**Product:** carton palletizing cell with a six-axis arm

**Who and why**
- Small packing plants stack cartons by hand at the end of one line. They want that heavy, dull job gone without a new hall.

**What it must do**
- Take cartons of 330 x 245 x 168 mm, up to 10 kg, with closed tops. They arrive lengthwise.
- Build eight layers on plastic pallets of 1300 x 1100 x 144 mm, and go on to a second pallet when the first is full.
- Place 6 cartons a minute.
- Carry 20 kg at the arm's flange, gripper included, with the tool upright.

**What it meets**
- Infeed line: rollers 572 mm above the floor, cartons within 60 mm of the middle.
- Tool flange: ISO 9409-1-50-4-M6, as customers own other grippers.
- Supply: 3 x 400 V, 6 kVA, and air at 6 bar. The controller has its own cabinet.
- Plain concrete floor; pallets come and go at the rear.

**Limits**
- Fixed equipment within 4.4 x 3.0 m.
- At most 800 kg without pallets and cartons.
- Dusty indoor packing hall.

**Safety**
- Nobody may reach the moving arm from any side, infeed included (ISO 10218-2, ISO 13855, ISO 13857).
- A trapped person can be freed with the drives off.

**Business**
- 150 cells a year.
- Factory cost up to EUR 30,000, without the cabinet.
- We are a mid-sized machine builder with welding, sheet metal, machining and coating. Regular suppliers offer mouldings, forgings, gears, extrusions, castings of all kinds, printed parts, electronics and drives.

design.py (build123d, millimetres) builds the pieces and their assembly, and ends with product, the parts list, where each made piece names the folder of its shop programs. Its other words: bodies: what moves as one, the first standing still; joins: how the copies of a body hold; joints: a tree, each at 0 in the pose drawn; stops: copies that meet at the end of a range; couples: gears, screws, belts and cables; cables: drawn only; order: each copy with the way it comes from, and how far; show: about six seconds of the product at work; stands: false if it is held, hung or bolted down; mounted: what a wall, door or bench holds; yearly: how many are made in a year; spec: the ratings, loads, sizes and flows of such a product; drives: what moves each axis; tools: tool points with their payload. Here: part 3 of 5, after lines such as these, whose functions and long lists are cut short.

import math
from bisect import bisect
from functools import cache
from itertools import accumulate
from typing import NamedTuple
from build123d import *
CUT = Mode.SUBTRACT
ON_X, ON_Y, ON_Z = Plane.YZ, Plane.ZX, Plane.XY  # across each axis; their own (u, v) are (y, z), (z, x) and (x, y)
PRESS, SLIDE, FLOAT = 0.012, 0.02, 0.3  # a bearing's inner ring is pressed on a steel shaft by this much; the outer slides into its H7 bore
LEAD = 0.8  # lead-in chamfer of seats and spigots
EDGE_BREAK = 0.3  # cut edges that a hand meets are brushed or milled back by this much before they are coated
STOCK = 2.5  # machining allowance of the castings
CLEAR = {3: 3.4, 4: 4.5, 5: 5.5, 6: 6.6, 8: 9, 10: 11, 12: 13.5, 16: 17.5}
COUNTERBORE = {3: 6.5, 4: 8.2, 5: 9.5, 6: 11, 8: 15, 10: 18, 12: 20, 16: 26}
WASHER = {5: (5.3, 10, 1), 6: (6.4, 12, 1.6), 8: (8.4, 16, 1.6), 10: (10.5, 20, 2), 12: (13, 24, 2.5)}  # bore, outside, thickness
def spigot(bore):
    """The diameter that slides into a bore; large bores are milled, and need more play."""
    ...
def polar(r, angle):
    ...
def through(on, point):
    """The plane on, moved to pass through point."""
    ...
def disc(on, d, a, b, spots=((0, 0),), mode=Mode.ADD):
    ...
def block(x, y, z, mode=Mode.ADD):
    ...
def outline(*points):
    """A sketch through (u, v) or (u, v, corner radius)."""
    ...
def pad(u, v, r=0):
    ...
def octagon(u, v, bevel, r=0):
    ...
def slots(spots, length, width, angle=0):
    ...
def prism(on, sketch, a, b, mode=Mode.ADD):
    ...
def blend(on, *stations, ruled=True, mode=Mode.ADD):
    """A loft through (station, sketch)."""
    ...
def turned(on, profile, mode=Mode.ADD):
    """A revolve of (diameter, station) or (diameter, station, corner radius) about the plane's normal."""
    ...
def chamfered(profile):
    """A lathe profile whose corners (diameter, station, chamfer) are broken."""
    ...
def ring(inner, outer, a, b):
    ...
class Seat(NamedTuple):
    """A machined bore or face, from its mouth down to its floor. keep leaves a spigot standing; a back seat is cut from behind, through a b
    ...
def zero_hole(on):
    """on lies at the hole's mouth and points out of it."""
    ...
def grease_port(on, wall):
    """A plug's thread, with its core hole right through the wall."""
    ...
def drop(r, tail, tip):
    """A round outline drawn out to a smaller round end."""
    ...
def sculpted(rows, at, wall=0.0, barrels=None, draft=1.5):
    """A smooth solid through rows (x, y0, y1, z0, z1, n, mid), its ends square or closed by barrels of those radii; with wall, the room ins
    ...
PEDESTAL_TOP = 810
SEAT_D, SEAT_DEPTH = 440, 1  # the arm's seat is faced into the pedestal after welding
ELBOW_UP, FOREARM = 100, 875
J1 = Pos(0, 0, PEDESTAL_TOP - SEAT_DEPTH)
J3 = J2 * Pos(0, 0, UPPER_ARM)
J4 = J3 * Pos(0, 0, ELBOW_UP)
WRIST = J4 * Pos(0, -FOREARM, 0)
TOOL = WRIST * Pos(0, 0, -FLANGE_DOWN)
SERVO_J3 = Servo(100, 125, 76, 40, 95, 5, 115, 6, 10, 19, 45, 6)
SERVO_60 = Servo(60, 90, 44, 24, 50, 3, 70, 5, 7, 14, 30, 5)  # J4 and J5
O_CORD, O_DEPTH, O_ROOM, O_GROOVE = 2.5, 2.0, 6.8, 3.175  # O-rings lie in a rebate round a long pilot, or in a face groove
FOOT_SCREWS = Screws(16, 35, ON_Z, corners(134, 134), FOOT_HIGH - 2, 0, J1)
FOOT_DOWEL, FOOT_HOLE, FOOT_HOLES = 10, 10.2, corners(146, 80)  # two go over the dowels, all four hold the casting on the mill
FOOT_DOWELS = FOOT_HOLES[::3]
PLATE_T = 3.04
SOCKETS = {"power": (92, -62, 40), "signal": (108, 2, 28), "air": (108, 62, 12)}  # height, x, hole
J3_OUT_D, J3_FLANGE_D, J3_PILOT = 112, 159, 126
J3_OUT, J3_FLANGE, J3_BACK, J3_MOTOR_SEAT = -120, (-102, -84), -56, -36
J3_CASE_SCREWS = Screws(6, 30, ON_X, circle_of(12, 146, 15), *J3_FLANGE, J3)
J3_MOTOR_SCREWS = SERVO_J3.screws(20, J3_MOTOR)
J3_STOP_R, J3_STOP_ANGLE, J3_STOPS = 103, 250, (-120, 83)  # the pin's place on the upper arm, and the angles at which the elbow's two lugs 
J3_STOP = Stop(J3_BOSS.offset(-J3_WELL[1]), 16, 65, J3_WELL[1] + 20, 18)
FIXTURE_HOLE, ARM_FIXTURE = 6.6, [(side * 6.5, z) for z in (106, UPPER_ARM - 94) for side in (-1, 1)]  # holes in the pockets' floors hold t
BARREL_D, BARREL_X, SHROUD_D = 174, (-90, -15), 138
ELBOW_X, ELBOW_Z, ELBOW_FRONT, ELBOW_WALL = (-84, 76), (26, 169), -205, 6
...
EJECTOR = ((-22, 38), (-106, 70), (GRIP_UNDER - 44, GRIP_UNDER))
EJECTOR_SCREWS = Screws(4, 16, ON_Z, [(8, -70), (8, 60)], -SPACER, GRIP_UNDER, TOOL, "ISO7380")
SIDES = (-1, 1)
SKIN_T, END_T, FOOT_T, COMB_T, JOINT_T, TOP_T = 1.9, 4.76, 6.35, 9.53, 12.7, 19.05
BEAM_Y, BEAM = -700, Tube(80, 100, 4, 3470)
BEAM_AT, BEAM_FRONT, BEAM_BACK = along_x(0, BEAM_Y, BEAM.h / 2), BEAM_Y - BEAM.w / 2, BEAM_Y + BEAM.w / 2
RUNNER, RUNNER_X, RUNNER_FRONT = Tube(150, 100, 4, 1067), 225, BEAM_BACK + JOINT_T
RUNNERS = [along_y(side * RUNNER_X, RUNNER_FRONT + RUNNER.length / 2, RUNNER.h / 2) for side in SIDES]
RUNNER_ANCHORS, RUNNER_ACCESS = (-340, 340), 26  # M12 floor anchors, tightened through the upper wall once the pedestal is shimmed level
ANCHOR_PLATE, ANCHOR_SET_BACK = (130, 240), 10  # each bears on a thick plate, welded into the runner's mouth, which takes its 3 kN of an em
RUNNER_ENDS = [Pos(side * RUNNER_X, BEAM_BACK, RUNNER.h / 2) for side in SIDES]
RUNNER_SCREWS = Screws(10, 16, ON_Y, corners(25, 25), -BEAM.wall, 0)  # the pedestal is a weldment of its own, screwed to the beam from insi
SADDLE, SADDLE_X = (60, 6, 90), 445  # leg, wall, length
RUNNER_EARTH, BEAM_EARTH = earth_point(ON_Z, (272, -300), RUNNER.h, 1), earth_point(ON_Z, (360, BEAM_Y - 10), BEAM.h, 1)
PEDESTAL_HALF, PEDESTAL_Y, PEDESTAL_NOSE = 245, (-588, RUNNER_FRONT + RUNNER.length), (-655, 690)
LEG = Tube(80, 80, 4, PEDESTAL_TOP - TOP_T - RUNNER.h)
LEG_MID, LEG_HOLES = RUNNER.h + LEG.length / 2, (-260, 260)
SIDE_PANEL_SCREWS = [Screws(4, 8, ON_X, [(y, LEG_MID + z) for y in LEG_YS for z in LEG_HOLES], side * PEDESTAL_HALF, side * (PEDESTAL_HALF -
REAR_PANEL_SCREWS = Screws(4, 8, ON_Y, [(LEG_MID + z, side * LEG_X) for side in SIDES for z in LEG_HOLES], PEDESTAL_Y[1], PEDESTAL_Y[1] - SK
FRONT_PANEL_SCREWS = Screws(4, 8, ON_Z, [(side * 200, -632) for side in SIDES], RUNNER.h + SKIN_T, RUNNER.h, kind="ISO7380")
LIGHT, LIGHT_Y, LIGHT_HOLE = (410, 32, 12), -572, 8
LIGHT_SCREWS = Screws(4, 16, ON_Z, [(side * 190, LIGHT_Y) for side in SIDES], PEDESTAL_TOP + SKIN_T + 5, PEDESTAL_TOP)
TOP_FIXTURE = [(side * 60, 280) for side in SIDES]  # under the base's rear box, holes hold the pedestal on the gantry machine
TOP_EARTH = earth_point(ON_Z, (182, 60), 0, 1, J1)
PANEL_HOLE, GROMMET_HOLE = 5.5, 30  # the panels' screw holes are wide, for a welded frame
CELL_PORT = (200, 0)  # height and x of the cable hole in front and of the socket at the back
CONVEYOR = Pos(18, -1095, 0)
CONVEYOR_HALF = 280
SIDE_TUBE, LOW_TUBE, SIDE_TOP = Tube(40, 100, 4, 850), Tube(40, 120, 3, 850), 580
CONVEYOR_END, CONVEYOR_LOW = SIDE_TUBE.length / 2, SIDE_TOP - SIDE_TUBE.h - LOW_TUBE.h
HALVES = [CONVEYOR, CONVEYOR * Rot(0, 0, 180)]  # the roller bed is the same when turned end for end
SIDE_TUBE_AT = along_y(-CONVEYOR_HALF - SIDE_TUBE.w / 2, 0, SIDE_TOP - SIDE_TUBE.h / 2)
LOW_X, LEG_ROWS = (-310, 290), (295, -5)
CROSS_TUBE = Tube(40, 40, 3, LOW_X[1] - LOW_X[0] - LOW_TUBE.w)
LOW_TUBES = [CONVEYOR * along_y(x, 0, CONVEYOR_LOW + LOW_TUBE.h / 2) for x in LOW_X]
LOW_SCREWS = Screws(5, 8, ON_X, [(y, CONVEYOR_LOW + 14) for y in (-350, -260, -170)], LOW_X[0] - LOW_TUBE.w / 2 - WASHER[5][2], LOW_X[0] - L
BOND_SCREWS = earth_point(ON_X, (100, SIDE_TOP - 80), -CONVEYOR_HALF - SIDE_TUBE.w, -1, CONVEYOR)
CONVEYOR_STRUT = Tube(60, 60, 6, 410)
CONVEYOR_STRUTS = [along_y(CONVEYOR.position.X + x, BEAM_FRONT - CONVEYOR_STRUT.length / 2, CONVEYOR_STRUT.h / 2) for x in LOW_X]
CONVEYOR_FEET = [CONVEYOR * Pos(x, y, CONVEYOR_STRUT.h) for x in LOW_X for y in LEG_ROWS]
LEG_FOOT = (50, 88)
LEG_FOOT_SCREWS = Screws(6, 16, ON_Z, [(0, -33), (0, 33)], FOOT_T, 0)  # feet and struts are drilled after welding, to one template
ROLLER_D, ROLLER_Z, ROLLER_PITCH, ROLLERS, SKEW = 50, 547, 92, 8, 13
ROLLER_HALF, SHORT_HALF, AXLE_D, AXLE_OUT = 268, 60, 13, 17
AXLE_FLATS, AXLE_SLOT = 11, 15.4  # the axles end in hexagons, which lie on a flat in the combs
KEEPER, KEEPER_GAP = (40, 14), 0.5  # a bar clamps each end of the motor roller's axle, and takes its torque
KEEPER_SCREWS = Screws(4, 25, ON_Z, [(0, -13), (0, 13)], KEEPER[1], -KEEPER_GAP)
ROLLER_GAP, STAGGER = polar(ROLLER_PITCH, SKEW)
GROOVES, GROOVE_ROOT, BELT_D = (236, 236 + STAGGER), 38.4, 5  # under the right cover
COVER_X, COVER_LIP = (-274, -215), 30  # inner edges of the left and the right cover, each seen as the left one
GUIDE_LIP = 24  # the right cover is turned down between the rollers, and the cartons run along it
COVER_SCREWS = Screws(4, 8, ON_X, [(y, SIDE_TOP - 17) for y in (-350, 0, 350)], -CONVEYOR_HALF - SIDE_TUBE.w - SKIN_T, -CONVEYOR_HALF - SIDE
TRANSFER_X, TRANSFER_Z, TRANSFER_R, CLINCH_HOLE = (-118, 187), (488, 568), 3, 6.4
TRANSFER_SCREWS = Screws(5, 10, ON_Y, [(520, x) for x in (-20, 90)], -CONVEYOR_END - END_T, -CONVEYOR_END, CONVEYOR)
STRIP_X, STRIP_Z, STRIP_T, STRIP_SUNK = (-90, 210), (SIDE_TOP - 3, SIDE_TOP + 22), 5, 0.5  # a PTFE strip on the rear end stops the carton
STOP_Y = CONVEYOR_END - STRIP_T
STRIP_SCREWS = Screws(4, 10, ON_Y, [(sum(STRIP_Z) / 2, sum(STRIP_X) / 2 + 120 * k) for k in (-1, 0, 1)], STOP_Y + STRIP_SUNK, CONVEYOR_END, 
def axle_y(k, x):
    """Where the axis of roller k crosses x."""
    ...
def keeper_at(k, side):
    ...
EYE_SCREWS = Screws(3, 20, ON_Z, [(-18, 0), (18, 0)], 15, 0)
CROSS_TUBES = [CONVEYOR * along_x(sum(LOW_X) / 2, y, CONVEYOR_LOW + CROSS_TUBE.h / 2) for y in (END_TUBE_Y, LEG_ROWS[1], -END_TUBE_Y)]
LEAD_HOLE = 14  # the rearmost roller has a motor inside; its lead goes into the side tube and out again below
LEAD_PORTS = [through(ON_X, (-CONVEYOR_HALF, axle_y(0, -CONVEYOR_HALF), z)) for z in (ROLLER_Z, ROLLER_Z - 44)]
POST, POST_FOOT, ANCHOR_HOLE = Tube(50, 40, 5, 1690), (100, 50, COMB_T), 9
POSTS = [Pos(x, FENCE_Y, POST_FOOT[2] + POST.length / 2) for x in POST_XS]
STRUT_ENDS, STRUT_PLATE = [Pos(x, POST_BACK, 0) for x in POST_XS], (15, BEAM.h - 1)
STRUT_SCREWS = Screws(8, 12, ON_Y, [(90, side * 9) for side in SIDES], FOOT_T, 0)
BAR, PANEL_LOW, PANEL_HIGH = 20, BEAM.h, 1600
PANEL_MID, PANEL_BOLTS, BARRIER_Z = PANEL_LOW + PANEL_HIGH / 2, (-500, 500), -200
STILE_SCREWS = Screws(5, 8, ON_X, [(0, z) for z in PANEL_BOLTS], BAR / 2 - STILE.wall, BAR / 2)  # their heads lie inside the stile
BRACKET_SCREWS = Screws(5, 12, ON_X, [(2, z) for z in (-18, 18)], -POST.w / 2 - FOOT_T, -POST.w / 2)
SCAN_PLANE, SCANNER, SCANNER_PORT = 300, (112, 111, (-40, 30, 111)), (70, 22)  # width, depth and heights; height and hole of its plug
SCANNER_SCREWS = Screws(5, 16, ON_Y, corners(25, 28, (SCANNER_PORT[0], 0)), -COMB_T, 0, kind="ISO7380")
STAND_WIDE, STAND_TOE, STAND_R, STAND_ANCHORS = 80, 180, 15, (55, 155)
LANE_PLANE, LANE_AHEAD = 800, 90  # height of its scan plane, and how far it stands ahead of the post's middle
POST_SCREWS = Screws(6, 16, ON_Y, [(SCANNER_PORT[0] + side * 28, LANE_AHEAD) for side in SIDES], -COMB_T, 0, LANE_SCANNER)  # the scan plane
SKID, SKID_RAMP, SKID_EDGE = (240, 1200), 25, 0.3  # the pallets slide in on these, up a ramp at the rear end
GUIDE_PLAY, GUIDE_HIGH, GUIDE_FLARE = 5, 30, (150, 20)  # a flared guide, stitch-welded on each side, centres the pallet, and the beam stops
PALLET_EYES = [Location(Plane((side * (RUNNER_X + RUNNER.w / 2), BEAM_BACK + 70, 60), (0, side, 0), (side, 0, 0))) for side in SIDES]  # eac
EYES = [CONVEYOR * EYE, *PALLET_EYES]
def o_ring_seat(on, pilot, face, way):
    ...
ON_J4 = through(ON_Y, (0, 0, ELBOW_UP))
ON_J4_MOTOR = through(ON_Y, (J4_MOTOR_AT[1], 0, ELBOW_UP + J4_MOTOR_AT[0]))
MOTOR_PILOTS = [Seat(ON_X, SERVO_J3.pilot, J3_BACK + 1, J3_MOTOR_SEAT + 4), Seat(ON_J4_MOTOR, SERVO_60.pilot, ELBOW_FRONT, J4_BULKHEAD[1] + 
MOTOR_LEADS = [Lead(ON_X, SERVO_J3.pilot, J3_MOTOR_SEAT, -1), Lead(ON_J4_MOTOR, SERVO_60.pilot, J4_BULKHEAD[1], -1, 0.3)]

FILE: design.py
ELBOW_SEATS = [
    Seat(ON_X, BARREL_D + 4, BARREL_X[0] - 4, BARREL_X[0]),
    Seat(ON_X, J3_FLANGE_D + 3, BARREL_X[0], J3_FLANGE[1], LEAD),
    o_ring_seat(ON_X, J3_PILOT, J3_FLANGE[1], 1),
    Seat(ON_X, J3_PILOT, J3_FLANGE[1] + O_DEPTH, J3_BACK + 1),
    MOTOR_PILOTS[0],
    Seat(ON_X, SHROUD_D - 1, J3_MOTOR_SEAT + 4, J3_MOTOR_SEAT, back=SERVO_J3.pilot),
    Seat(ON_J4, J4_SPIGOT, ELBOW_FRONT, J4_BULKHEAD[0], LEAD),
    Seat(ON_J4, GUIDE_SEAT, J4_BULKHEAD[0], J4_BULKHEAD[1] + 6),
    MOTOR_PILOTS[1],
    Seat(ON_J4_MOTOR, SERVO_60.frame + 6, J4_BULKHEAD[1] + 4, J4_BULKHEAD[1], back=SERVO_60.pilot),
]
J3_INLET = -through(ON_Z, (J3_BACK + 9, 0, 3 - BARREL_D / 2))
J4_GREASE = [through(ON_X, (ELBOW_X[1], sum(J4_WHEEL) / 2, ELBOW_UP)), -through(ON_Z, (0, sum(J4_WHEEL) / 2, ELBOW_Z[0]))]

def elbow_section(inset=0):
    (left, right), (low, top), lean = ELBOW_X, ELBOW_Z, 0.42 * inset
    points = ((low + inset, left + 24 + lean), (low + inset, right - 22 - lean), (low + 22 + lean, right - inset), (top - 26 - lean, right - inset), (top - inset, right - 28 - lean), (top - inset, left + 34 + lean), (top - 24 - lean, left + inset), (low + 24 + lean, left + inset))
    return outline(*[(*p, 7) for p in points])


def elbow_room():
    with BuildPart() as part:
        prism(ON_Y, elbow_section(ELBOW_WALL), J4_BULKHEAD[1] - 1, 60)
        disc(ON_J4_MOTOR, SERVO_60.frame + 4, J4_BULKHEAD[1] - 1, J4_BULKHEAD[1] + STOCK, mode=CUT)  # the J4 motor's pad
        split(bisect_by=ELBOW_BACK.offset(-14), keep=Keep.BOTTOM)
        prism(ELBOW_BACK, pad(ELBOW_NOTCH, (-40, 40)), -NOTCH_DEEP, 6)
        turned(ON_X, [(0, -100), (BARREL_D - 8, -100), (BARREL_D - 8, J3_BACK - 4), (SHROUD_D + 2 * ELBOW_WALL, J3_BACK + 6), (SHROUD_D + 2 * ELBOW_WALL, 100), (0, 100)], CUT)
        prism(ON_Y, pad((76.5, 142), (-77, 58), 5), -100, 90)  # the J4 motor's way in
    return part.part


@cache
def elbow_casting():
    top = ELBOW_Z[1]
    with BuildPart() as part:
        prism(ON_Y, elbow_section(), ELBOW_FRONT - STOCK, 68)
        blend(ON_Z, (top - 3, pad((-47, 45), (-199, -96), 8)), (top + 5, pad((-44, 42), (-196, -99), 8)))  # pad for a user's bracket
        disc(ON_Z, 22, top, top + 9, [(-28, -114), (26, -114)])
        split(bisect_by=ELBOW_BACK.offset(STOCK), keep=Keep.BOTTOM)
        turned(ON_X, [(0, BARREL_X[0] - STOCK), (BARREL_D, BARREL_X[0] - STOCK), (BARREL_D, J3_BACK + 8, 30), (SHROUD_D + 16, BARREL_X[1], 4), (0, BARREL_X[1])])
        disc(ON_X, SHROUD_D, J3_MOTOR_SEAT + STOCK, 100, mode=CUT)
        add(elbow_room(), mode=CUT)
        for angle in J3_STOPS:
            side, face, tip = -math.copysign(1, angle), J3_STOP.d / 2 + 3, J3_STOP_R + 11
            lug = outline((70, side * face), (tip, side * face, 3), (tip, side * (face + 16), 5), (70, side * (face + 29)))
            prism(ON_X, Rot(0, 0, J3_STOP_ANGLE - angle) * lug, BARREL_X[0] + 2, BARREL_X[0] + 28)
    return part.part


def make_elbow_housing():
    with BuildPart() as part:
        add(elbow_casting())
        split(bisect_by=ON_Y.offset(ELBOW_FRONT))
        prism(ELBOW_BACK, ELBOW_FACED, 0, 2 * STOCK, CUT)
        for seat in (*ELBOW_SEATS, *MOTOR_LEADS):
            seat.cut()
        for screws in (J3_CASE_SCREWS, J3_MOTOR_SCREWS, J4_HOUSING_SCREWS, J4_MOTOR_SCREWS, ELBOW_COVER_SCREWS):
            screws.tap(J3)
        grease_port(J3_INLET, (BARREL_D - SERVO_J3.pilot) / 2)
        for on in J4_GREASE:
            grease_port(on, ELBOW_X[1] - J4_SPIGOT / 2 + 2)
        for on in ZEROS["Elbow housing"]:
            zero_hole(on)
    return part.part


def make_elbow_cover():
    with BuildPart() as part:
        prism(ON_Z, outline((-82, 15, 6), (73, 15, 6), (73, -118, 10), (48, -152, 6), (-54, -152, 6), (-82, -122, 10)), 0, PLATE_T)
        ELBOW_COVER_SCREWS.clear(J3 * ELBOW_BACK.location)
    return part.part


CABLE_GUIDE = chamfered([(21, J4_BULKHEAD[1] - 2, 1), (spigot(GUIDE_SEAT), J4_BULKHEAD[1] - 2, 0.5), (spigot(GUIDE_SEAT), J4_BULKHEAD[0]), (GUIDE_SEAT + 4, J4_BULKHEAD[0]), (GUIDE_SEAT + 4, J4_BULKHEAD[0] - 2), (J4_SEAL[0], J4_BULKHEAD[0] - 2), (J4_SEAL[0], J4_OUT - 1, 0.6), (21, J4_OUT - 1, 0.5)])


def make_cable_guide():
    """It stands still in the J4 reducer's fast input and keeps the cables off it; the J4 seal runs on its hard, ground end."""
    with BuildPart() as part:
        turned(ON_Y, CABLE_GUIDE)
    return part.part


J4_HOUSING_SEATS = [
    Seat(ON_Y, J4_SPIGOT + 10, J4_FLANGE[0] + 4, J4_FLANGE[0]),
    Seat(ON_Y, 200, J4_FLANGE[0], ELBOW_FRONT, LEAD, keep=spigot(J4_SPIGOT)),
    Seat(ON_Y, J4_OUT_D + 2, J4_FLANGE[0], J4_FACE, LEAD),
    Seat(ON_Y, SLEEVE_D + 4, SLEEVE_END - 4, SLEEVE_END),
    Seat(ON_Y, J4_BEARING[1], SLEEVE_END, J4_BEARING_Y + J4_BEARING[2] + 2, LEAD),
]


def j4_groove(grown=0):
    """The line of the O-ring in the housing's rear face."""
    spigot_r, bore_r = (d / 2 + off + grown for d, off in zip((J4_SPIGOT, SERVO_60.pilot), J4_GROOVE_OFF))
    return Rot(0, 0, J4_ANGLE - 90) * drop(spigot_r, math.hypot(*J4_MOTOR_AT), bore_r)


def make_j4_o_ring():
    path = j4_groove().wire()
    with BuildPart() as part:
        with BuildSketch(Plane(path @ 0, z_dir=path % 0)):
            Circle(O_CORD / 2)
        sweep(path=path)
    return part.part


@cache
def j4_housing_casting():
    bore, mouth, back, end = SLEEVE_D - 2 * SLEEVE_WALL, J4_OUT_D + 2 - 2 * STOCK, J4_FLANGE[0] + STOCK, SLEEVE_END - STOCK
    with BuildPart() as part:
        prism(ON_Y, octagon(*J4_HOUSING, 22, 8), J4_FACE, ELBOW_FRONT + STOCK)
        chamfer(part.faces().sort_by(Axis.Y)[0].edges(), J4_HOUSING_EDGE)
        turned(ON_Y, [(0, back), (J4_SPIGOT + 2 * STOCK, back), (J4_SPIGOT + 2 * STOCK, J4_FACE + 1), (SLEEVE_D, J4_FACE - 4), (SLEEVE_D, end), (0, end)])
        turned(ON_Y, [(0, back), (mouth, back), (mouth, J4_FACE + 12), (bore, J4_FACE + 3, 5), (bore, SLEEVE_END + 42), (bore - 10, SLEEVE_END + 28), (bore - 10, end), (0, end)], CUT)
    return part.part


def make_j4_housing():
    with BuildPart() as part:
        add(j4_housing_casting())
        for seat in J4_HOUSING_SEATS:
            seat.cut()
        prism(ON_Y, j4_groove(O_GROOVE / 2) - j4_groove(-O_GROOVE / 2), ELBOW_FRONT - O_DEPTH, ELBOW_FRONT, CUT)
        J4_HOUSING_SCREWS.countersink()
        J4_CASE_SCREWS.tap()
        for on in ZEROS["J4 housing"]:
            zero_hole(on)
    return part.part


# ---------------------------------------------------------------- forearm and wrist

TUBE_END, J4_SHOULDER = J4_OUT + 2.5, J4_BEARING[0] + 6
FOREARM_SEATS = [
    Seat(ON_Y, FOREARM_D + 8, TUBE_END + 4, TUBE_END),
    Seat(ON_Y, FOREARM_D + 8, TUBE_END, J4_OUT, 0.5, keep=spigot(J4_PILOT)),
    Seat(ON_Y, FOREARM_MOUTH, TUBE_END, J4_WASHERS - 6),
    Seat(ON_Y, FOREARM_D - 2 * FOREARM_WALL - 1, J4_WASHERS - 4, J4_WASHERS, back=FOREARM_MOUTH),
    Seat(ON_Y, COLLAR_D + 4, COLLAR_FACE - 8, COLLAR_FACE - 4),
    Seat(ON_Y, COLLAR_D + 4, COLLAR_FACE - 4, COLLAR_FACE, LEAD, keep=spigot(FORK_PILOT)),
    Seat(ON_Y, COLLAR_D + 4, COLLAR_BACK + 7, COLLAR_BACK, keep=J4_SHOULDER, back=COLLAR_D),
    Seat(ON_Y, J4_BEARING[1], J4_BEARING_Y + 14, J4_BEARING_Y, keep=spigot(J4_BEARING[0]), back=COLLAR_D),
]


@cache
def forearm_casting():
    """The bearing's seat runs out in a cone, which leads the bearing on."""
    bore, mouth, seat, front = FOREARM_D - 2 * FOREARM_WALL, FOREARM_MOUTH - 2 * STOCK, J4_BEARING[0] + 2 * STOCK, COLLAR_FACE - 4 - STOCK
    outside = [(FOREARM_D, TUBE_END + STOCK), (FOREARM_D, J4_BEARING_Y + 16), (seat, J4_BEARING_Y + 9), (seat, J4_BEARING_Y + 3), (J4_SHOULDER + 5, J4_BEARING_Y + STOCK), (J4_SHOULDER + 7, COLLAR_BACK + 3), (COLLAR_D - 4, COLLAR_BACK + 2), (COLLAR_D, COLLAR_BACK - 2), (COLLAR_D, COLLAR_FACE + 2), (COLLAR_D - 5, COLLAR_FACE - 1), (COLLAR_D - 5, front)]
    inside = [(88, front), (88, COLLAR_FACE + 8, 5), (108, COLLAR_FACE + 20, 5), (108, COLLAR_BACK - 14, 5), (bore, COLLAR_BACK - 8, 8), (bore, J4_WASHERS - STOCK, 3), (mouth, J4_WASHERS - STOCK), (mouth, TUBE_END + STOCK)]
    with BuildPart() as part:
        turned(ON_Y, outside + inside)
    return part.part


def make_forearm_tube():
    with BuildPart() as part:
        add(forearm_casting())
        for seat in FOREARM_SEATS:
            seat.cut()
        J4_OUT_SCREWS.clear()
        COLLAR_SCREWS.clear(J4)
        disc(ON_Y, DOWEL[0], COLLAR_FACE - 1, COLLAR_FACE + 9, [COLLAR_DOWEL], CUT)
        for on in ZEROS["Forearm tube"]:
            zero_hole(on)
    return part.part


def cheek(r, back, half, corner, inset=0):
    """The side view of a cheek or of its cover."""
    r, half, back = r - inset, half - inset, back - inset
    with BuildSketch() as sketch:
        with BuildLine():
            ThreePointArc((0, r), (-r, 0), (0, -r))
            FilletPolyline((0, -r), (back, -half), (back, half), (0, r), radius=corner - inset)
        make_face()
    return sketch.sketch


TRUNNION_SEAT = Seat(ON_X, TRUNNION_PILOT, FORK_GAP[1], BODY_HALF - 2, LEAD)
FORK_SEATS = [
    Seat(ON_X, J5_FLANGE_D + 1, FORK_X[0], J5_FLANGE[1]),
    Seat(ON_X, J5_PILOT, J5_FLANGE[1], -BODY_HALF + 2, LEAD),
    Seat(ON_X, 86, FORK_X[1], FORK_GAP[1]),
    TRUNNION_SEAT,
    Seat(ON_Y, COLLAR_D + 10, FORK_BACK + 4, FORK_BACK),
    Seat(ON_Y, FORK_PILOT, FORK_BACK, FORK_BACK - 5, LEAD),
]
J5_POCKET = ((J5_CENTRES - 34, J5_CENTRES + 34), (-48, 48), 9)  # holds the motor plate


def fork_gap(flare=0):
    return slots([(sum(FORK_GAP) / 2, FORK_CROTCH - 150 + flare / 2)], 300 + 2 * flare, FORK_GAP[1] - FORK_GAP[0] + flare, 90)


@cache
def fork_casting():
    (left, right), (gap_left, gap_right) = FORK_X, FORK_GAP
    rows = [(y, -b, -a, -half, half, (n, n), 0) for y, a, b, half, n in FORK_ROWS]
    with BuildPart() as part:
        add(sculpted(rows, FORK_ON, draft=0))
        prism(ON_X, cheek(*LEFT_CHEEK), left - STOCK, gap_left + 2)
        prism(ON_X, cheek(*RIGHT_CHEEK), gap_right - 2, right + STOCK)
        blend(ON_Z, (-78, fork_gap(14)), (-58, fork_gap()), (58, fork_gap()), (78, fork_gap(14)), mode=CUT)
        turned(through(ON_Z, (17, FORK_BACK - 20, 0)), [(0, 60), (18, 60), (16, 76, 2), (0, 76)])  # boss on the root
        disc(ON_X, HUB_D - 1, gap_left - 8, -BODY_HALF - 2)
        disc(ON_X, HUB_D - 10, BODY_HALF + 2, gap_right + 2)
        prism(ON_X, pad((J5_POCKET[0][0] + STOCK, J5_POCKET[0][1] - STOCK), (-45, 45), 7), left - 4, J5_PLATE_X - STOCK, CUT)
        prism(ON_X, pad((J5_CENTRES - 32, J5_CENTRES + 33), (-32, 32), 3), left, 33, CUT)  # the motor's room
        disc(ON_X, SERVO_60.cap_d + 8, 30, 57, [(J5_CENTRES, 0)], CUT)
        prism(ON_X, pad((FORK_CROTCH + 7, FORK_BACK - 16), (-48, 48), 14), J5_PLATE_X + 16, 46, CUT)
        prism(ON_X, pad((20, 164), (-36, 36), 18), CABLE_ROOM[0], right + 4, CUT)  # the cables' way
        prism(ON_X, pad((FORK_CROTCH - 2, 170), (-42, 42), 12), 28, gap_right + 6, CUT)
        disc(ON_Y, 90, FORK_BACK - 24, FORK_BACK + 4, mode=CUT)
    return part.part


def make_wrist_fork():
    with BuildPart() as part:
        add(fork_casting())
        split(bisect_by=ON_X.offset(FORK_X[0]))
        block((FORK_X[1], FORK_X[1] + 20), (-70, RIGHT_CHEEK[1] + 1), (-80, 80), CUT)
        prism(ON_X, pad(*J5_POCKET), FORK_X[0], J5_PLATE_X, CUT)
        for seat in FORK_SEATS:
            seat.cut()
        for screws in (J5_CASE_SCREWS, J5_PLATE_SCREWS, BELT_COVER_SCREWS, CABLE_COVER_SCREWS, COLLAR_SCREWS):
            screws.tap()
        TRUNNION_SCREWS.tap(wall=FORK_GAP[1] - BODY_HALF - 2)
        disc(ON_Y, DOWEL[0], FORK_BACK - 8, FORK_BACK, [COLLAR_DOWEL], CUT)
        for on in ZEROS["Wrist fork"]:
            zero_hole(on)
    return part.part


def make_belt_cover():
    face = FORK_X[0]
    with BuildPart() as room:
        prism(ON_X, cheek(*BELT_REBATE), face, face - 6)
        blend(ON_X, (face - 5, cheek(*BELT_COVER[1][1], 8)), (face - 19, cheek(48, 196, 23, 21)))
        disc(ON_X, BELT_BOSS, face, face - 20, BELT_COVER_SCREWS.spots, CUT)
    with BuildPart() as part:
        blend(ON_X, *[(face - out, cheek(*shape)) for out, shape in BELT_COVER], ruled=False)
        add(room.part, mode=CUT)
        BELT_COVER_SCREWS.clear(sunk=26)
    return part.part


def make_cable_cover():
    face = FORK_X[1]
    with BuildPart() as part:
        blend(ON_X, *[(face + out, cheek(*shape)) for out, shape in CABLE_COVER], ruled=False)
        prism(ON_X, cheek(*RIGHT_CHEEK, 12), face, CABLE_ROOM[1], CUT)
        CABLE_COVER_SCREWS.clear(sunk=14)
    return part.part


def make_j5_motor_plate():
    """The slots let the motor slide to tension the belt."""
    with BuildPart() as part:
        prism(ON_X, pad((J5_CENTRES - 31, J5_CENTRES + 31), (-47, 47), 9), J5_PLATE_X - J5_PLATE_T, J5_PLATE_X)
        disc(ON_X, SERVO_60.pilot + 0.2, -80, 0, [(J5_CENTRES, 0)], CUT)
        prism(ON_X, slots(J5_PLATE_SCREWS.spots, 9, 4.6), -80, 0, CUT)
        J5_MOTOR_SCREWS.tap(WRIST, wall=J5_PLATE_T)
    return part.part


TRUNNION = chamfered([(TRUNNION_BORE, BODY_HALF - 7, 1), (J5_BEARING[0] + PRESS, BODY_HALF - 7, 0.5), (J5_BEARING[0] + PRESS, BODY_HALF), (48.5, BODY_HALF), (48.5, BODY_HALF + 2), (spigot(TRUNNION_PILOT), BODY_HALF + 2, LEAD), (spigot(TRUNNION_PILOT), FORK_GAP[1]), (84, FORK_GAP[1]), (84, TRUNNION_SCREWS.seat, 0.5), (TRUNNION_BORE, TRUNNION_SCREWS.seat, 3)])


def make_trunnion():
    with BuildPart() as part:
        turned(ON_X, TRUNNION)
        TRUNNION_SCREWS.clear()
    return part.part


BODY_SEATS = [
    Seat(ON_X, HUB_D + 4, -BODY_HALF - 4, -BODY_HALF),
    Seat(ON_X, J5_OUT_D, -BODY_HALF, J5_OUT, 0.5),
    Seat(ON_X, HUB_D + 4, BODY_HALF + 4, BODY_HALF),
    Seat(ON_X, J5_BEARING[1], BODY_HALF, BODY_HALF - J5_BEARING[2] - FLOAT, 0.5),
    Seat(ON_X, 54, BODY_HALF - J5_BEARING[2] - FLOAT, 22),
    Seat(ON_Z, 130, NOSE_END - 4, NOSE_END),
    Seat(ON_Z, J6_PILOT, NOSE_END, J6_MOTOR_SEAT + 12, LEAD),
]


def nose_outline(inset=0):
    return octagon(*[(inset - half, half - inset) for half in NOSE], NOSE_BEVEL - inset / 2, 5)


@cache
def body_casting():
    with BuildPart() as part:
        turned(ON_X, [(0, -BODY_HALF - STOCK), (HUB_D - 8, -BODY_HALF - STOCK), (HUB_D, 1 - BODY_HALF), (HUB_D, BODY_HALF - 1), (HUB_D - 8, BODY_HALF + STOCK), (0, BODY_HALF + STOCK)])
        turned(ON_X, [(HUB_D + 2, -7), (HUB_D - 1.4, -5), (HUB_D + 2, -3)], CUT)  # the seam round the barrel
        prism(ON_Z, nose_outline(9), -20, -68)
        blend(ON_Z, (-66, nose_outline(9)), (-75, nose_outline()), (NOSE_END - STOCK, nose_outline()))
        turned(ON_X, [(0, -22), (HUB_D - 14, -22, 4), (HUB_D - 14, 27, 4), (0, 27)], CUT)
    return part.part


def make_tilting_body():
    with BuildPart() as part:
        add(body_casting())
        for seat in BODY_SEATS:
            seat.cut()
        J5_OUT_SCREWS.clear()
        disc(ON_X, WASHER[6][1] + 0.5, J5_WASHERS, J5_WASHERS + 8, J5_OUT_SCREWS.spots, CUT)
        J6_CASE_SCREWS.tap()
        CAP_SCREWS.tap()
        disc(ON_Y, TOOL_PORT[2], 20, 70, [TOOL_PORT[:2]], CUT)
        for on in ZEROS["Tilting body"]:
            zero_hole(on)
    return part.part


def make_j6_cap():
    with BuildPart() as part:
        blend(ON_Z, (NOSE_END, nose_outline(1)), (NOSE_END - 1, nose_outline()), (CAP_END + 3, nose_outline()), (CAP_END, nose_outline(3)))
        disc(ON_Z, J6_FLANGE_D + 1, NOSE_END, CAP_END + 6, mode=CUT)
        disc(ON_Z, FLANGE_D + 2, NOSE_END, CAP_END, mode=CUT)
        CAP_SCREWS.clear(sunk=7)
    return part.part


TOOL_FLANGE = chamfered([(0, FLANGE_SCREWS.seat), (FLANGE_RECESS, FLANGE_SCREWS.seat), (FLANGE_RECESS, 0, LEAD), (spigot(FLANGE_D), 0, LEAD), (spigot(FLANGE_D), FLANGE_SCREWS.joint + 2, 0.5), (J6_OUT_D, FLANGE_SCREWS.joint + 2, 0.5), (J6_OUT_D, FLANGE_SCREWS.joint), (0, FLANGE_SCREWS.joint)])


def make_tool_flange():
    with BuildPart() as part:
        turned(ON_Z, TOOL_FLANGE)
        FLANGE_SCREWS.clear()
        ADAPTER_SCREWS.tap()
        disc(ON_Z, DOWEL[0], 0, 8, [FLANGE_DOWEL], CUT)
        for on in ZEROS["Tool flange"]:
            zero_hole(on)
    return part.part


# ---------------------------------------------------------------- gripper


ADAPTER_PROFILE = chamfered([(0, 5), (spigot(FLANGE_RECESS), 5, LEAD), (spigot(FLANGE_RECESS), 0), (ADAPTER_D, 0, 1), (ADAPTER_D, -ADAPTER, 0.5), (spigot(SPACER_PILOT), -ADAPTER), (spigot(SPACER_PILOT), -ADAPTER - 4, LEAD), (0, -ADAPTER - 4)])
SPACER_PROFILE = chamfered([(SPACER_BORE, -ADAPTER - 5), (SPACER_PILOT, -ADAPTER - 5), (SPACER_PILOT, -ADAPTER, 0.5), (ADAPTER_D, -ADAPTER, 0.5), (ADAPTER_D, SPACER_SCREWS.seat), (SPACER_D, SPACER_SCREWS.seat), (SPACER_D, SPACER_RIMS[1] - SPACER), (SPACER_FOOT, SPACER_RIMS[1] - SPACER, 1), (SPACER_FOOT, -SPACER, 0.5), (SPACER_BORE, -SPACER, 0.5)])


@cache
def make_diamond_pin():
    """The round shank is pressed in above z = 0, up to the collar. The head bears only on its lands at +y and -y, and gives along x."""
    half, land, r = DOWEL[1] / 2, DIAMOND_LAND / 2, DIAMOND_D / 2
    (collar, thick), slope = DIAMOND_COLLAR, math.tan(math.radians(DIAMOND_ANGLE / 2))
    tip = math.sqrt(r**2 - land**2) + land / slope
    with BuildPart() as part:
        turned(ON_Z, chamfered([(0, -half), (DIAMOND_D, -half, LEAD), (DIAMOND_D, 0), (0, 0)]))
        prism(ON_Z, outline((0, tip), (tip * slope, 0), (0, -tip), (-tip * slope, 0)), -half, 0, Mode.INTERSECT)
        turned(ON_Z, chamfered([(0, -thick), (collar, -thick), (collar, 0), (DIAMOND_SHANK, 0), (DIAMOND_SHANK, half, 0.5), (0, half)]))
    return part.part


def collar_recess(spot, face):
    """Its floor is the drill's cone, which leads the pin's head in."""
    d, floor = DIAMOND_RECESS[0], face - DIAMOND_RECESS[1]
    turned(through(ON_Z, (*spot, 0)), [(0, face), (d, face), (d, floor), (0, floor - 0.3 * d)], CUT)


def make_tool_adapter():
    with BuildPart() as part:
        turned(ON_Z, ADAPTER_PROFILE)
        ADAPTER_SCREWS.clear(sunk=7)
        SPACER_SCREWS.tap(wall=ADAPTER)
        disc(ON_Z, DOWEL[0], -ADAPTER, 0, [FLANGE_DOWEL, SPACER_DOWEL], CUT)
        collar_recess(FLANGE_DOWEL, 0)
    return part.part


def make_tool_spacer():
    with BuildPart() as part:
        turned(ON_Z, SPACER_PROFILE)
        SPACER_SCREWS.clear()
        GRIP_SCREWS.tap(wall=SPACER_RIMS[1])
        disc(ON_Z, DOWEL[0], SPACER_SCREWS.seat, -ADAPTER, [SPACER_DOWEL], CUT)
        collar_recess(SPACER_DOWEL, -ADAPTER)
        disc(ON_Z, DOWEL[0], -SPACER, SPACER_RIMS[1] - SPACER, PLATE_DOWELS, CUT)
        disc(ON_Z, COUNTERBORE[SPACER_SCREWS.size], -SPACER, SPACER_RIMS[1] - SPACER, SPACER_SCREWS.spots, CUT)  # the way in for the upper screws and their driver
    return part.part


def make_gripper_plate():
    with BuildPart() as part:
        prism(ON_Z, pad(*[(-size / 2, size / 2) for size in GRIP_PLATE], 5), GRIP_UNDER, -SPACER)
        prism(ON_Z, slots(RAIL_SCREWS.spots, 24, 6, 90), GRIP_UNDER, -SPACER, CUT)
        GRIP_SCREWS.countersink()
        EJECTOR_SCREWS.clear()
        disc(ON_Z, DOWEL[0], GRIP_UNDER, -SPACER, PLATE_DOWELS, CUT)
        collar_recess(PLATE_DOWELS[0], -SPACER)
    return part.part


def make_rail():
    with BuildPart() as part:
        block((-RAIL / 2, RAIL / 2), (-RAIL_LONG / 2, RAIL_LONG / 2), (0, RAIL))
        RAIL_SCREWS._replace(spots=RAIL_SCREWS.spots[2:]).tap(TOOL * Pos(CUP_X, 0, HOLDER_LEVEL))
        disc(ON_X, CLEAR[5], -RAIL, RAIL, [(side * (CUP_Y + y), RAIL / 2) for side in (-1, 1) for y in HOLDER_BOLTS], CUT)
    return part.part


@cache
def make_cup_holder():
    half = HOLDER_WIDE / 2
    with BuildPart() as part:
        block((-half, half), HOLDER_Y, HOLDER_Z)
        block((-HOLDER_SLOT / 2, HOLDER_SLOT / 2), HOLDER_Y, (0, HOLDER_Z[1]), CUT)
        block((-half, half), (HOLDER_Y[0], HOLDER_STEP[0]), (HOLDER_STEP[1], HOLDER_Z[1]), CUT)
        HOLDER_SCREWS._replace(joint=RAIL / 2).clear()
        HOLDER_SCREWS.tap(wall=half - RAIL / 2)
        disc(ON_Z, STEM_THREAD, HOLDER_Z[0], 0, mode=CUT)
    return part.part


def stud(shoulder, way):
    d, wide = STEM_NECK
    return [(d, shoulder), (d, shoulder + way * wide), (STEM_THREAD, shoulder + way * wide), (STEM_THREAD, shoulder + way * STEM_STUD, 1)]


STEM_PROFILE = chamfered([(0, STEM_STUD), *stud(0, 1)[::-1], (STEM_D, 0, 1), (STEM_D, -STEM, 1), *stud(-STEM, -1), (STEM_BORE, -STEM - STEM_STUD), (STEM_BORE, STEM_PORT + 4), (0, STEM_PORT + 4)])


@cache
def make_cup_stem():
    """The vacuum enters by a cross port."""
    with BuildPart() as part:
        turned(ON_Z, STEM_PROFILE)
        for side in (-1, 1):
            block((side * (STEM_D / 2 - 2), side * STEM_D), (-STEM_D, STEM_D), (STEM_PORT - STEM_FLAT / 2, STEM_PORT + STEM_FLAT / 2), CUT)
        disc(ON_X, 5, STEM_D / 2 - 8, STEM_D, [(0, STEM_PORT)], CUT)
        disc(ON_X, STEM_BORE, 0, STEM_D, [(0, STEM_PORT)], CUT)
    return part.part


@cache
def make_cup():
    """A bellows cup on its M12 insert."""
    d, h = CUP_D, CUP_HIGH
    with BuildPart() as part:
        turned(ON_Z, [(12, 0), (d - 20, 0, 8), (d + 4, -15, 9), (d - 18, -31, 2), (d - 12, 2 - h), (d - 12, -h), (d - 20, -h), (d - 27, -31), (d - 11, -15), (d - 26, -6), (24, -6), (24, -STEM_STUD - 1), (12, -STEM_STUD - 1)])
    return part.part


@cache
def make_fitting():
    """A push-in fitting, M5 for a 6 mm hose."""
    with BuildPart() as part:
        turned(ON_Z, [(2.5, -4), (5, -4), (5, 0), (10, 0), (10, 14), (6, 14), (6, 3), (2.5, 3)])
    return part.part


def make_ejector():
    x, y, z = EJECTOR
    with BuildPart() as part:
        prism(ON_Y, pad(z, x, 5), *y)
        disc(ON_Z, 4, EJECTOR_SCREWS.joint, EJECTOR_SCREWS.thread_end, EJECTOR_SCREWS.spots, CUT)
    return part.part


# ---------------------------------------------------------------- floor frame and pedestal


@cache
def make_tube(tube):
    with BuildPart() as part:
        tube.add()
    return part.part


def strip(on, points, thickness, radius, a, b):
    """Bent sheet: points follow one face, the metal lies to their left, and radius is the inside of each bend."""
    ways = [(Vector(q) - Vector(p)).normalized() for p, q in zip(points, points[1:])]
    near, far = [], []
    for k, p in enumerate(points):
        before, after = ways[max(k - 1, 0)], ways[min(k, len(ways) - 1)]
        shift = Vector(-before.Y - after.Y, before.X + after.X) * (thickness / (1 + before.dot(after)))
        turn = before.cross(after).Z
        radii = (0, 0) if abs(turn) < 1e-6 else (radius + thickness, radius) if turn > 0 else (radius, radius + thickness)
        near.append((*p, radii[0]))
        far.append((p[0] + shift.X, p[1] + shift.Y, radii[1]))
    prism(on, outline(*near, *far[::-1]), a, b)


def break_edges(part, thickness, size):
    """Chamfers both sides of a sheet's outline and windows; a size of 0 leaves it as it comes off the laser."""
    across = lambda edge: abs(edge.length - thickness) < 0.01
    cuts = [face for face in part.faces() if len(face.edges().filter_by(across)) == 2]
    if size:
        chamfer([edge for face in cuts for edge in face.edges() if not across(edge)], size)


def break_ends(part):
    """Chamfers the sawn ends of a tube, inside and outside."""
    chamfer(part.faces().filter_by(Axis.Z).edges(), EDGE_BREAK)

def make_saddle():
    leg, wall, length = SADDLE
    with BuildPart() as part:
        prism(ON_Z, outline((0, 0), (leg, 0), (leg, wall), (wall, wall), (wall, leg), (0, leg)), -length / 2, length / 2)
    return part.part


@cache
def make_pallet_skid(broken=EDGE_BREAK):
    half = SKID[0] / 2
    with BuildPart() as part:
        block((-half, half), (0, SKID[1]), (0, FOOT_T))
        if broken:
            chamfer(part.edges().filter_by(Axis.Y), broken)
        split(bisect_by=Plane((0, SKID[1], SKID_EDGE), z_dir=(0, *polar(1, 90 - SKID_RAMP))), keep=Keep.BOTTOM)
    return part.part


GUIDE_SECTION, GUIDE_R = [(0, 0), (0, SKID[1]), tuple(Vector(0, SKID[1]) + polar(GUIDE_FLARE[0], 90 + GUIDE_FLARE[1]))[:2]], 10


@cache
def make_pallet_guide(broken=EDGE_BREAK):
    with BuildPart() as part:
        strip(ON_Z, GUIDE_SECTION, COMB_T, GUIDE_R, -GUIDE_HIGH / 2, GUIDE_HIGH / 2)
        break_edges(part, COMB_T, broken)
    return part.part


def make_floor_beam():
    with BuildPart() as part:
        BEAM.add()
        break_ends(part)
        for at in RUNNER_ENDS:
            RUNNER_SCREWS._replace(frame=at).clear(BEAM_AT, sunk=BEAM.w)
        chamfer(part.faces().filter_by(Axis.X).sort_by(Axis.X)[0].inner_wires().edges(), EDGE_BREAK)  # the access holes
        BEAM_EARTH.tap(BEAM_AT, wall=BEAM.wall)
    return part.part


@cache
def make_runner_plate():
    with BuildPart() as part:
        prism(ON_Y, pad((-RUNNER.h / 2, RUNNER.h / 2), (-RUNNER.w / 2, RUNNER.w / 2), 2 * RUNNER.wall), 0, JOINT_T)
        RUNNER_SCREWS.tap(wall=JOINT_T)
    return part.part


@cache
def make_strut_plate():
    with BuildPart() as part:
        prism(ON_Y, pad(STRUT_PLATE, (-POST.w / 2, POST.w / 2), 4), 0, FOOT_T)
        STRUT_SCREWS.clear()
    return part.part


def make_runner():
    with BuildPart() as part:
        RUNNER.add()
        break_ends(part)
        for at, spot, eye in zip(RUNNERS, FRONT_PANEL_SCREWS.spots, PALLET_EYES):
            FRONT_PANEL_SCREWS._replace(spots=[spot]).tap(at, wall=RUNNER.wall)
            EYE_SCREWS._replace(frame=eye).tap(at, wall=RUNNER.wall)
        RUNNER_EARTH.tap(RUNNERS[1], wall=RUNNER.wall)
        for d, wall in ((CLEAR[12], RUNNER.h / 2), (RUNNER_ACCESS, -RUNNER.h / 2)):
            disc(ON_Y, d, 0, wall, [(z, 0) for z in RUNNER_ANCHORS], CUT)
    return part.part


@cache
def make_anchor_plate():
    (wide, long), end = ANCHOR_PLATE, RUNNER.length / 2 - RUNNER_ANCHORS[1] - ANCHOR_SET_BACK
    with BuildPart() as part:
        prism(ON_Z, pad((-wide / 2, wide / 2), (end - long, end), 4), 0, JOINT_T)
        disc(ON_Z, CLEAR[12], 0, JOINT_T, mode=CUT)
    return part.part


def make_conveyor_strut():
    with BuildPart() as part:
        CONVEYOR_STRUT.add()
        break_ends(part)
        for foot in CONVEYOR_FEET[:2]:
            LEG_FOOT_SCREWS._replace(frame=foot).tap(CONVEYOR_STRUTS[0], wall=CONVEYOR_STRUT.wall)
    return part.part


def make_pedestal_leg():
    with BuildPart() as part:
        LEG.add()
        disc(ON_X, REAR_PANEL_SCREWS.size, LEG.w / 2 - LEG.wall - 1, LEG.w / 2, [(0, z) for z in LEG_HOLES], CUT)
        disc(ON_Y, REAR_PANEL_SCREWS.size, LEG.h / 2 - LEG.wall - 1, LEG.h / 2, [(z, 0) for z in LEG_HOLES], CUT)
    return part.part


ARM_SEAT = Seat(ON_Z, SEAT_D, SEAT_DEPTH, 0)


def make_pedestal_top(broken=EDGE_BREAK):
    under = SEAT_DEPTH - TOP_T
    with BuildPart() as part:
        prism(ON_Z, pad((-PEDESTAL_HALF, PEDESTAL_HALF), PEDESTAL_Y, 3), under, SEAT_DEPTH)
        break_edges(part, TOP_T, broken)
        ARM_SEAT.cut()
        FOOT_SCREWS.tap(wall=TOP_T)
        TOP_EARTH.tap()
        LIGHT_SCREWS.tap(J1)
        disc(ON_Z, LIGHT_HOLE, under, SEAT_DEPTH, [(0, LIGHT_Y)], CUT)
        disc(ON_Z, FIXTURE_HOLE, under, SEAT_DEPTH, TOP_FIXTURE, CUT)
        disc(ON_Z, FOOT_DOWEL, under, 0, FOOT_DOWELS, CUT)
    return part.part


FRONT_PANEL = [(LIGHT_Y + 24, PEDESTAL_TOP + SKIN_T), (PEDESTAL_Y[0] - 7, PEDESTAL_TOP + SKIN_T), PEDESTAL_NOSE, (PEDESTAL_NOSE[0], RUNNER.h), (PEDESTAL_NOSE[0] + 40, RUNNER.h)]
SKIN_R = 2


def make_front_panel(broken=EDGE_BREAK):
    with BuildPart() as part:
        strip(ON_X, FRONT_PANEL, SKIN_T, SKIN_R, SKIN_T - PEDESTAL_HALF + 0.3, PEDESTAL_HALF - SKIN_T - 0.3)
        break_edges(part, SKIN_T, broken)
        FRONT_PANEL_SCREWS.clear()
        LIGHT_SCREWS.clear()
        disc(ON_Z, LIGHT_HOLE, PEDESTAL_TOP, PEDESTAL_TOP + SKIN_T, [(0, LIGHT_Y)], CUT)
        disc(ON_Y, GROMMET_HOLE, PEDESTAL_NOSE[0], PEDESTAL_NOSE[0] + SKIN_T, [CELL_PORT], CUT)
    return part.part


def make_grommet():
    lip, bore = GROMMET_HOLE + 4, GROMMET_HOLE - 5
    with BuildPart() as part:
        turned(ON_Z, [(bore, -2), (lip, -2, 1), (lip, 0), (GROMMET_HOLE, 0), (GROMMET_HOLE, SKIN_T), (lip, SKIN_T), (GROMMET_HOLE - 1, SKIN_T + 3), (bore, SKIN_T + 3)])
    return part.part


def make_side_panel(broken=EDGE_BREAK):
    low, top = RUNNER.h + 1, PEDESTAL_TOP - TOP_T - 0.5
    with BuildPart() as part:
        prism(ON_X, outline((PEDESTAL_Y[1], low), (PEDESTAL_Y[1], top), (PEDESTAL_Y[0] - 17, top), PEDESTAL_NOSE, (PEDESTAL_NOSE[0], low)), 0, SKIN_T)
        break_edges(part, SKIN_T, broken)
        disc(ON_X, PANEL_HOLE, 0, SKIN_T, SIDE_PANEL_SCREWS[0].spots, CUT)
    return part.part


def make_rear_panel(broken=EDGE_BREAK):
    half = PEDESTAL_HALF - SKIN_T - 0.3
    with BuildPart() as part:
        prism(ON_Y, pad((RUNNER.h + 1, PEDESTAL_TOP - TOP_T - 0.5), (-half, half)), 0, SKIN_T)
        break_edges(part, SKIN_T, broken)
        disc(ON_Y, PANEL_HOLE, 0, SKIN_T, REAR_PANEL_SCREWS.spots, CUT)
        disc(ON_Y, SOCKETS["signal"][2], 0, SKIN_T, [CELL_PORT], CUT)
    return part.part


STAND_SECTION = [(STAND_TOE, COMB_T - SCAN_PLANE), (0, COMB_T - SCAN_PLANE), (0, SCANNER[2][2])]


@cache
def make_scanner_stand(broken=EDGE_BREAK):
    """About its scanner's back, at the height of the scan plane."""
    with BuildPart() as part:
        strip(ON_X, STAND_SECTION, COMB_T, STAND_R, -STAND_WIDE / 2, STAND_WIDE / 2)
        break_edges(part, COMB_T, broken)
        SCANNER_SCREWS.clear()
        disc(ON_Y, SCANNER_PORT[1], -COMB_T, 0, [(SCANNER_PORT[0], 0)], CUT)
        disc(ON_Z, ANCHOR_HOLE, -SCAN_PLANE, COMB_T - SCAN_PLANE, [(0, y) for y in STAND_ANCHORS], CUT)
    return part.part


def make_scanner_bracket():
    """About its scanner's back, at the height of the scan plane."""
    half, (port, hole) = STAND_WIDE / 2, SCANNER_PORT
    with BuildPart() as part:
        prism(ON_Y, pad((port - half, port + half), (-half, LANE_AHEAD + POST.h / 2), 5), -COMB_T, 0)
        SCANNER_SCREWS.clear()
        POST_SCREWS.clear()
        disc(ON_Y, hole, -COMB_T, 0, [(port, 0)], CUT)
    return part.part


@cache
def make_scanner():
    wide, deep, (low, neck, top) = SCANNER
    with BuildPart() as part:
        prism(ON_Z, outline((-wide / 2, 0), (wide / 2, 0), (wide / 2, deep, 30), (-wide / 2, deep, 30)), neck, top)
        turned(through(ON_Z, (0, deep - wide / 2, 0)), [(0, low), (wide - 8, low, 3), (wide - 8, low + 10), (wide - 34, neck), (0, neck)])
        disc(ON_Y, SCANNER_PORT[1] - 4, -12, 0, [(SCANNER_PORT[0], 0)])
        disc(ON_Y, SCANNER_SCREWS.size, SCANNER_SCREWS.joint, SCANNER_SCREWS.thread_end, SCANNER_SCREWS.spots, CUT)
    return part.part


def make_light_bar():
    long, wide, high = LIGHT
    with BuildPart() as part:
        prism(ON_Z, pad((-long / 2, long / 2), (-wide / 2, wide / 2), 5), 0, high)
        fillet(part.faces().sort_by(Axis.Z)[-1].edges(), 3)
        LIGHT_SCREWS.clear(Pos(0, LIGHT_Y, PEDESTAL_TOP + SKIN_T), sunk=high)
    return part.part


# ---------------------------------------------------------------- conveyor


def make_side_tube():
    with BuildPart() as part:
        SIDE_TUBE.add()
        for screws in (COVER_SCREWS, BOND_SCREWS):
            screws.tap(CONVEYOR * SIDE_TUBE_AT, wall=SIDE_TUBE.wall)
        for on in LEAD_PORTS:
            disc(Plane(SIDE_TUBE_AT.inverse() * on.location), LEAD_HOLE, -SIDE_TUBE.wall, 0, mode=CUT)
    return part.part


def make_low_tube():
    with BuildPart() as part:
        LOW_TUBE.add()
        LOW_SCREWS.tap(LOW_TUBES[0], wall=LOW_TUBE.wall)
    return part.part


def make_cross_tube():
    with BuildPart() as part:
        CROSS_TUBE.add()
        EYE_SCREWS._replace(frame=EYES[0]).tap(CROSS_TUBES[0], wall=CROSS_TUBE.wall)
    return part.part


def make_comb(x, span, heights, rollers, keepers=(), broken=0):
    """The axles drop into its open slots."""
    with BuildPart() as part:
        block((x, x + COMB_T), span, heights)
        for y in (axle_y(k, x + COMB_T / 2) for k in rollers):
            prism(ON_X, pad((y - AXLE_SLOT / 2, y + AXLE_SLOT / 2), (ROLLER_Z - AXLE_FLATS / 2, SIDE_TOP + 5), 1), x, x + COMB_T, CUT)
        for at in keepers:
            _, y, z = at.position
            prism(ON_X, pad((y - KEEPER[0] / 2 - 2, y + KEEPER[0] / 2 + 2), (z - KEEPER_GAP, SIDE_TOP + 5), 1), x, x + COMB_T, CUT)
        break_edges(part, COMB_T, broken)
        for at in keepers:
            KEEPER_SCREWS._replace(frame=at).tap(Location())
    return part.part


def make_long_comb(broken=EDGE_BREAK):
    return make_comb(-CONVEYOR_HALF, (10 - CONVEYOR_END, CONVEYOR_END - 10), (ROLLER_Z - 27, SIDE_TOP - 1), range(ROLLERS + 1), [keeper_at(k, -1) for k in (0, ROLLERS - 1)], broken)


@cache
def make_axle_keeper():
    long, high = KEEPER
    with BuildPart() as part:
        prism(ON_X, pad((-long / 2, long / 2), (0, high), 1), -COMB_T / 2, COMB_T / 2)
        KEEPER_SCREWS.clear()
    return part.part


def make_short_comb():
    return make_comb(-137, (-CONVEYOR_END, 64 - CONVEYOR_END), (TRANSFER_Z[0], ROLLER_Z + 14), [ROLLERS])


def end_outline(top):
    left, right, step = -CONVEYOR_HALF - SIDE_TUBE.w - 2, CONVEYOR_HALF + SIDE_TUBE.w + 2, SIDE_TOP - SIDE_TUBE.h
    low = [x + side * LOW_TUBE.w / 2 for x, side in zip(LOW_X, SIDES)]
    return [(top, left), (step, left), (step, low[0]), (CONVEYOR_LOW - 6, low[0]), (CONVEYOR_LOW - 6, low[1]), (step, low[1]), (step, right), (top, right)]


def make_front_end(broken=EDGE_BREAK):
    top = SIDE_TOP + 4
    with BuildPart() as part:
        prism(ON_Y, outline(*end_outline(top), (top, -COVER_X[1]), (ROLLER_Z + 6, -COVER_X[1], 3), (ROLLER_Z + 6, COVER_X[0], 3), (top, COVER_X[0])), -CONVEYOR_END - END_T, -CONVEYOR_END)
        prism(ON_Y, pad((CONVEYOR_LOW + CROSS_TUBE.h + 2, SIDE_TOP - SIDE_TUBE.h - 2), (LOW_X[0] + 22, LOW_X[1] - 22), 3), -CONVEYOR_END - END_T, -CONVEYOR_END, CUT)
        break_edges(part, END_T, broken)
        TRANSFER_SCREWS.clear()
    return part.part


def make_rear_end(broken=EDGE_BREAK):
    """It stands above the rollers and carries the stop strip."""
    with BuildPart() as part:
        prism(ON_Y, outline(*end_outline(SIDE_TOP + 24)), CONVEYOR_END, CONVEYOR_END + END_T)
        break_edges(part, END_T, broken)
        TRANSFER_SCREWS._replace(frame=HALVES[1]).clear(CONVEYOR)
        STRIP_SCREWS.tap(wall=END_T)
    return part.part


def make_stop_strip():
    with BuildPart() as part:
        block(STRIP_X, (STOP_Y, CONVEYOR_END), STRIP_Z)
        STRIP_SCREWS.countersink(STRIP_SUNK)
    return part.part


def cover_section(edge, lip=0):
    outer, top = COVER_SCREWS.seat, SIDE_TOP + SKIN_T
    return [(top - COVER_LIP, outer), (top, outer), (top, edge), *[(top - lip, edge)] * bool(lip)]


def make_cover(edge, broken, lip=0):
    with BuildPart() as part:
        strip(ON_Y, cover_section(edge, lip), SKIN_T, SKIN_R, 0.5 - CONVEYOR_END, CONVEYOR_END - 0.5)
        break_edges(part, SKIN_T, broken)
        COVER_SCREWS.clear()
        if lip:
            disc(ON_X, ROLLER_D + 4, edge - SKIN_T, edge, [(axle_y(k, edge - SKIN_T / 2), ROLLER_Z) for k in range(ROLLERS + 1)], CUT)
    return part.part


def make_left_cover(broken=EDGE_BREAK):
    return make_cover(COVER_X[0], broken)


def make_right_cover(broken=EDGE_BREAK):
    return make_cover(COVER_X[1], broken, GUIDE_LIP)


TRANSFER_EDGE = [(x, axle_y(ROLLERS - 1, x) - ROLLER_D / 2 - 1) for x in TRANSFER_X]
TRANSFER_SECTION = [(TRANSFER_EDGE[0][1], TRANSFER_Z[1]), (-CONVEYOR_END, TRANSFER_Z[1]), (-CONVEYOR_END, TRANSFER_Z[0])]


def make_transfer_plate(broken=EDGE_BREAK):
    with BuildPart() as part:
        strip(ON_X, TRANSFER_SECTION, PLATE_T, TRANSFER_R, *TRANSFER_X)
        prism(ON_Z, outline(*TRANSFER_EDGE, (TRANSFER_X[1], TRANSFER_EDGE[0][1])), TRANSFER_Z[1] - 5, TRANSFER_Z[1], CUT)
        break_edges(part, PLATE_T, broken)
        disc(ON_Y, CLINCH_HOLE, -CONVEYOR_END, PLATE_T - CONVEYOR_END, TRANSFER_SCREWS.spots, CUT)
    return part.part


@cache
def make_clinch_nut():
    with BuildPart() as part:
        turned(ON_Z, [(5, -0.9), (CLINCH_HOLE, -0.9), (CLINCH_HOLE, 0), (8.7, 0), (8.7, 2), (5, 2)])
    return part.part


def make_leg_foot():
    with BuildPart() as part:
        prism(ON_Z, pad(*[(-size / 2, size / 2) for size in LEG_FOOT], 4), 0, FOOT_T)
        LEG_FOOT_SCREWS.clear()
    return part.part


@cache
def make_roller(half, grooves=()):
    """The shell of a conveyor roller, with its bearing heads."""
    with BuildPart() as part:
        turned(ON_Z, [(AXLE_D + 0.1, -half), (ROLLER_D, -half, 2), (ROLLER_D, half, 2), (AXLE_D + 0.1, half), (AXLE_D + 0.1, half - 14), (34, half - 14), (34, half - 42), (ROLLER_D - 3, half - 42), (ROLLER_D - 3, 14 - half), (AXLE_D + 0.1, 14 - half)])
        for at in grooves:
            with Locations((0, 0, at)):
                Torus(GROOVE_ROOT / 2 + 3, 3, mode=CUT)
            turned(ON_Z, ring(GROOVE_ROOT + 6, ROLLER_D + 2, at - 3, at + 3), CUT)
    return part.part


@cache
def make_axle(half):
    with BuildPart() as part:
        with BuildSketch():
            RegularPolygon(AXLE_FLATS / 2, 6, major_radius=False, rotation=30)
        extrude(amount=half + AXLE_OUT, both=True)
        disc(ON_Z, AXLE_D, -half, half)
        disc(ON_Z, 16, 14.1 - half, half - 14.1)
    return part.part


def make_round_belt():
    with BuildPart() as part:
        with BuildLine() as path:
            r = (GROOVE_ROOT + BELT_D) / 2
            Line((0, r), (ROLLER_GAP, r))
            ThreePointArc((ROLLER_GAP, r), (ROLLER_GAP + r, 0), (ROLLER_GAP, -r))
            Line((ROLLER_GAP, -r), (0, -r))
            ThreePointArc((0, -r), (-r, 0), (0, r))
        with BuildSketch(Plane((0, r, 0), z_dir=(1, 0, 0))):
            Circle(BELT_D / 2)
        sweep(path=path.wire())
    return part.part


@cache
def make_photo_eye():
    with BuildPart() as part:
        prism(ON_Z, pad((-24, 24), (-7, 7), 2), 0, EYE_SCREWS.seat)
        block((-11, 11), (-7, 7), (0, 32))
        EYE_SCREWS.clear()
    return part.part


# ---------------------------------------------------------------- fence, pallets and cartons


def make_post():
    """Tapped for a panel or a bracket on either side, for the scanner bracket on the right, and for a panel and the strut at the back."""
    heights = [PANEL_MID + z - POSTS[0].position.Z for z in PANEL_BOLTS]
    with BuildPart() as part:
        POST.add()
        disc(ON_X, STILE_SCREWS.size, -POST.w, POST.w, [(y, z + up) for z in heights for y, up in [(0, 0), *BRACKET_SCREWS.spots]], CUT)
        disc(ON_Y, STILE_SCREWS.size, 0, POST.h, [(z, side * BAR / 2) for z in heights for side in SIDES], CUT)
        STRUT_SCREWS._replace(frame=STRUT_ENDS[0]).tap(POSTS[0], wall=POST.wall)
        POST_SCREWS.tap(POSTS[3], wall=POST.wall)
    return part.part
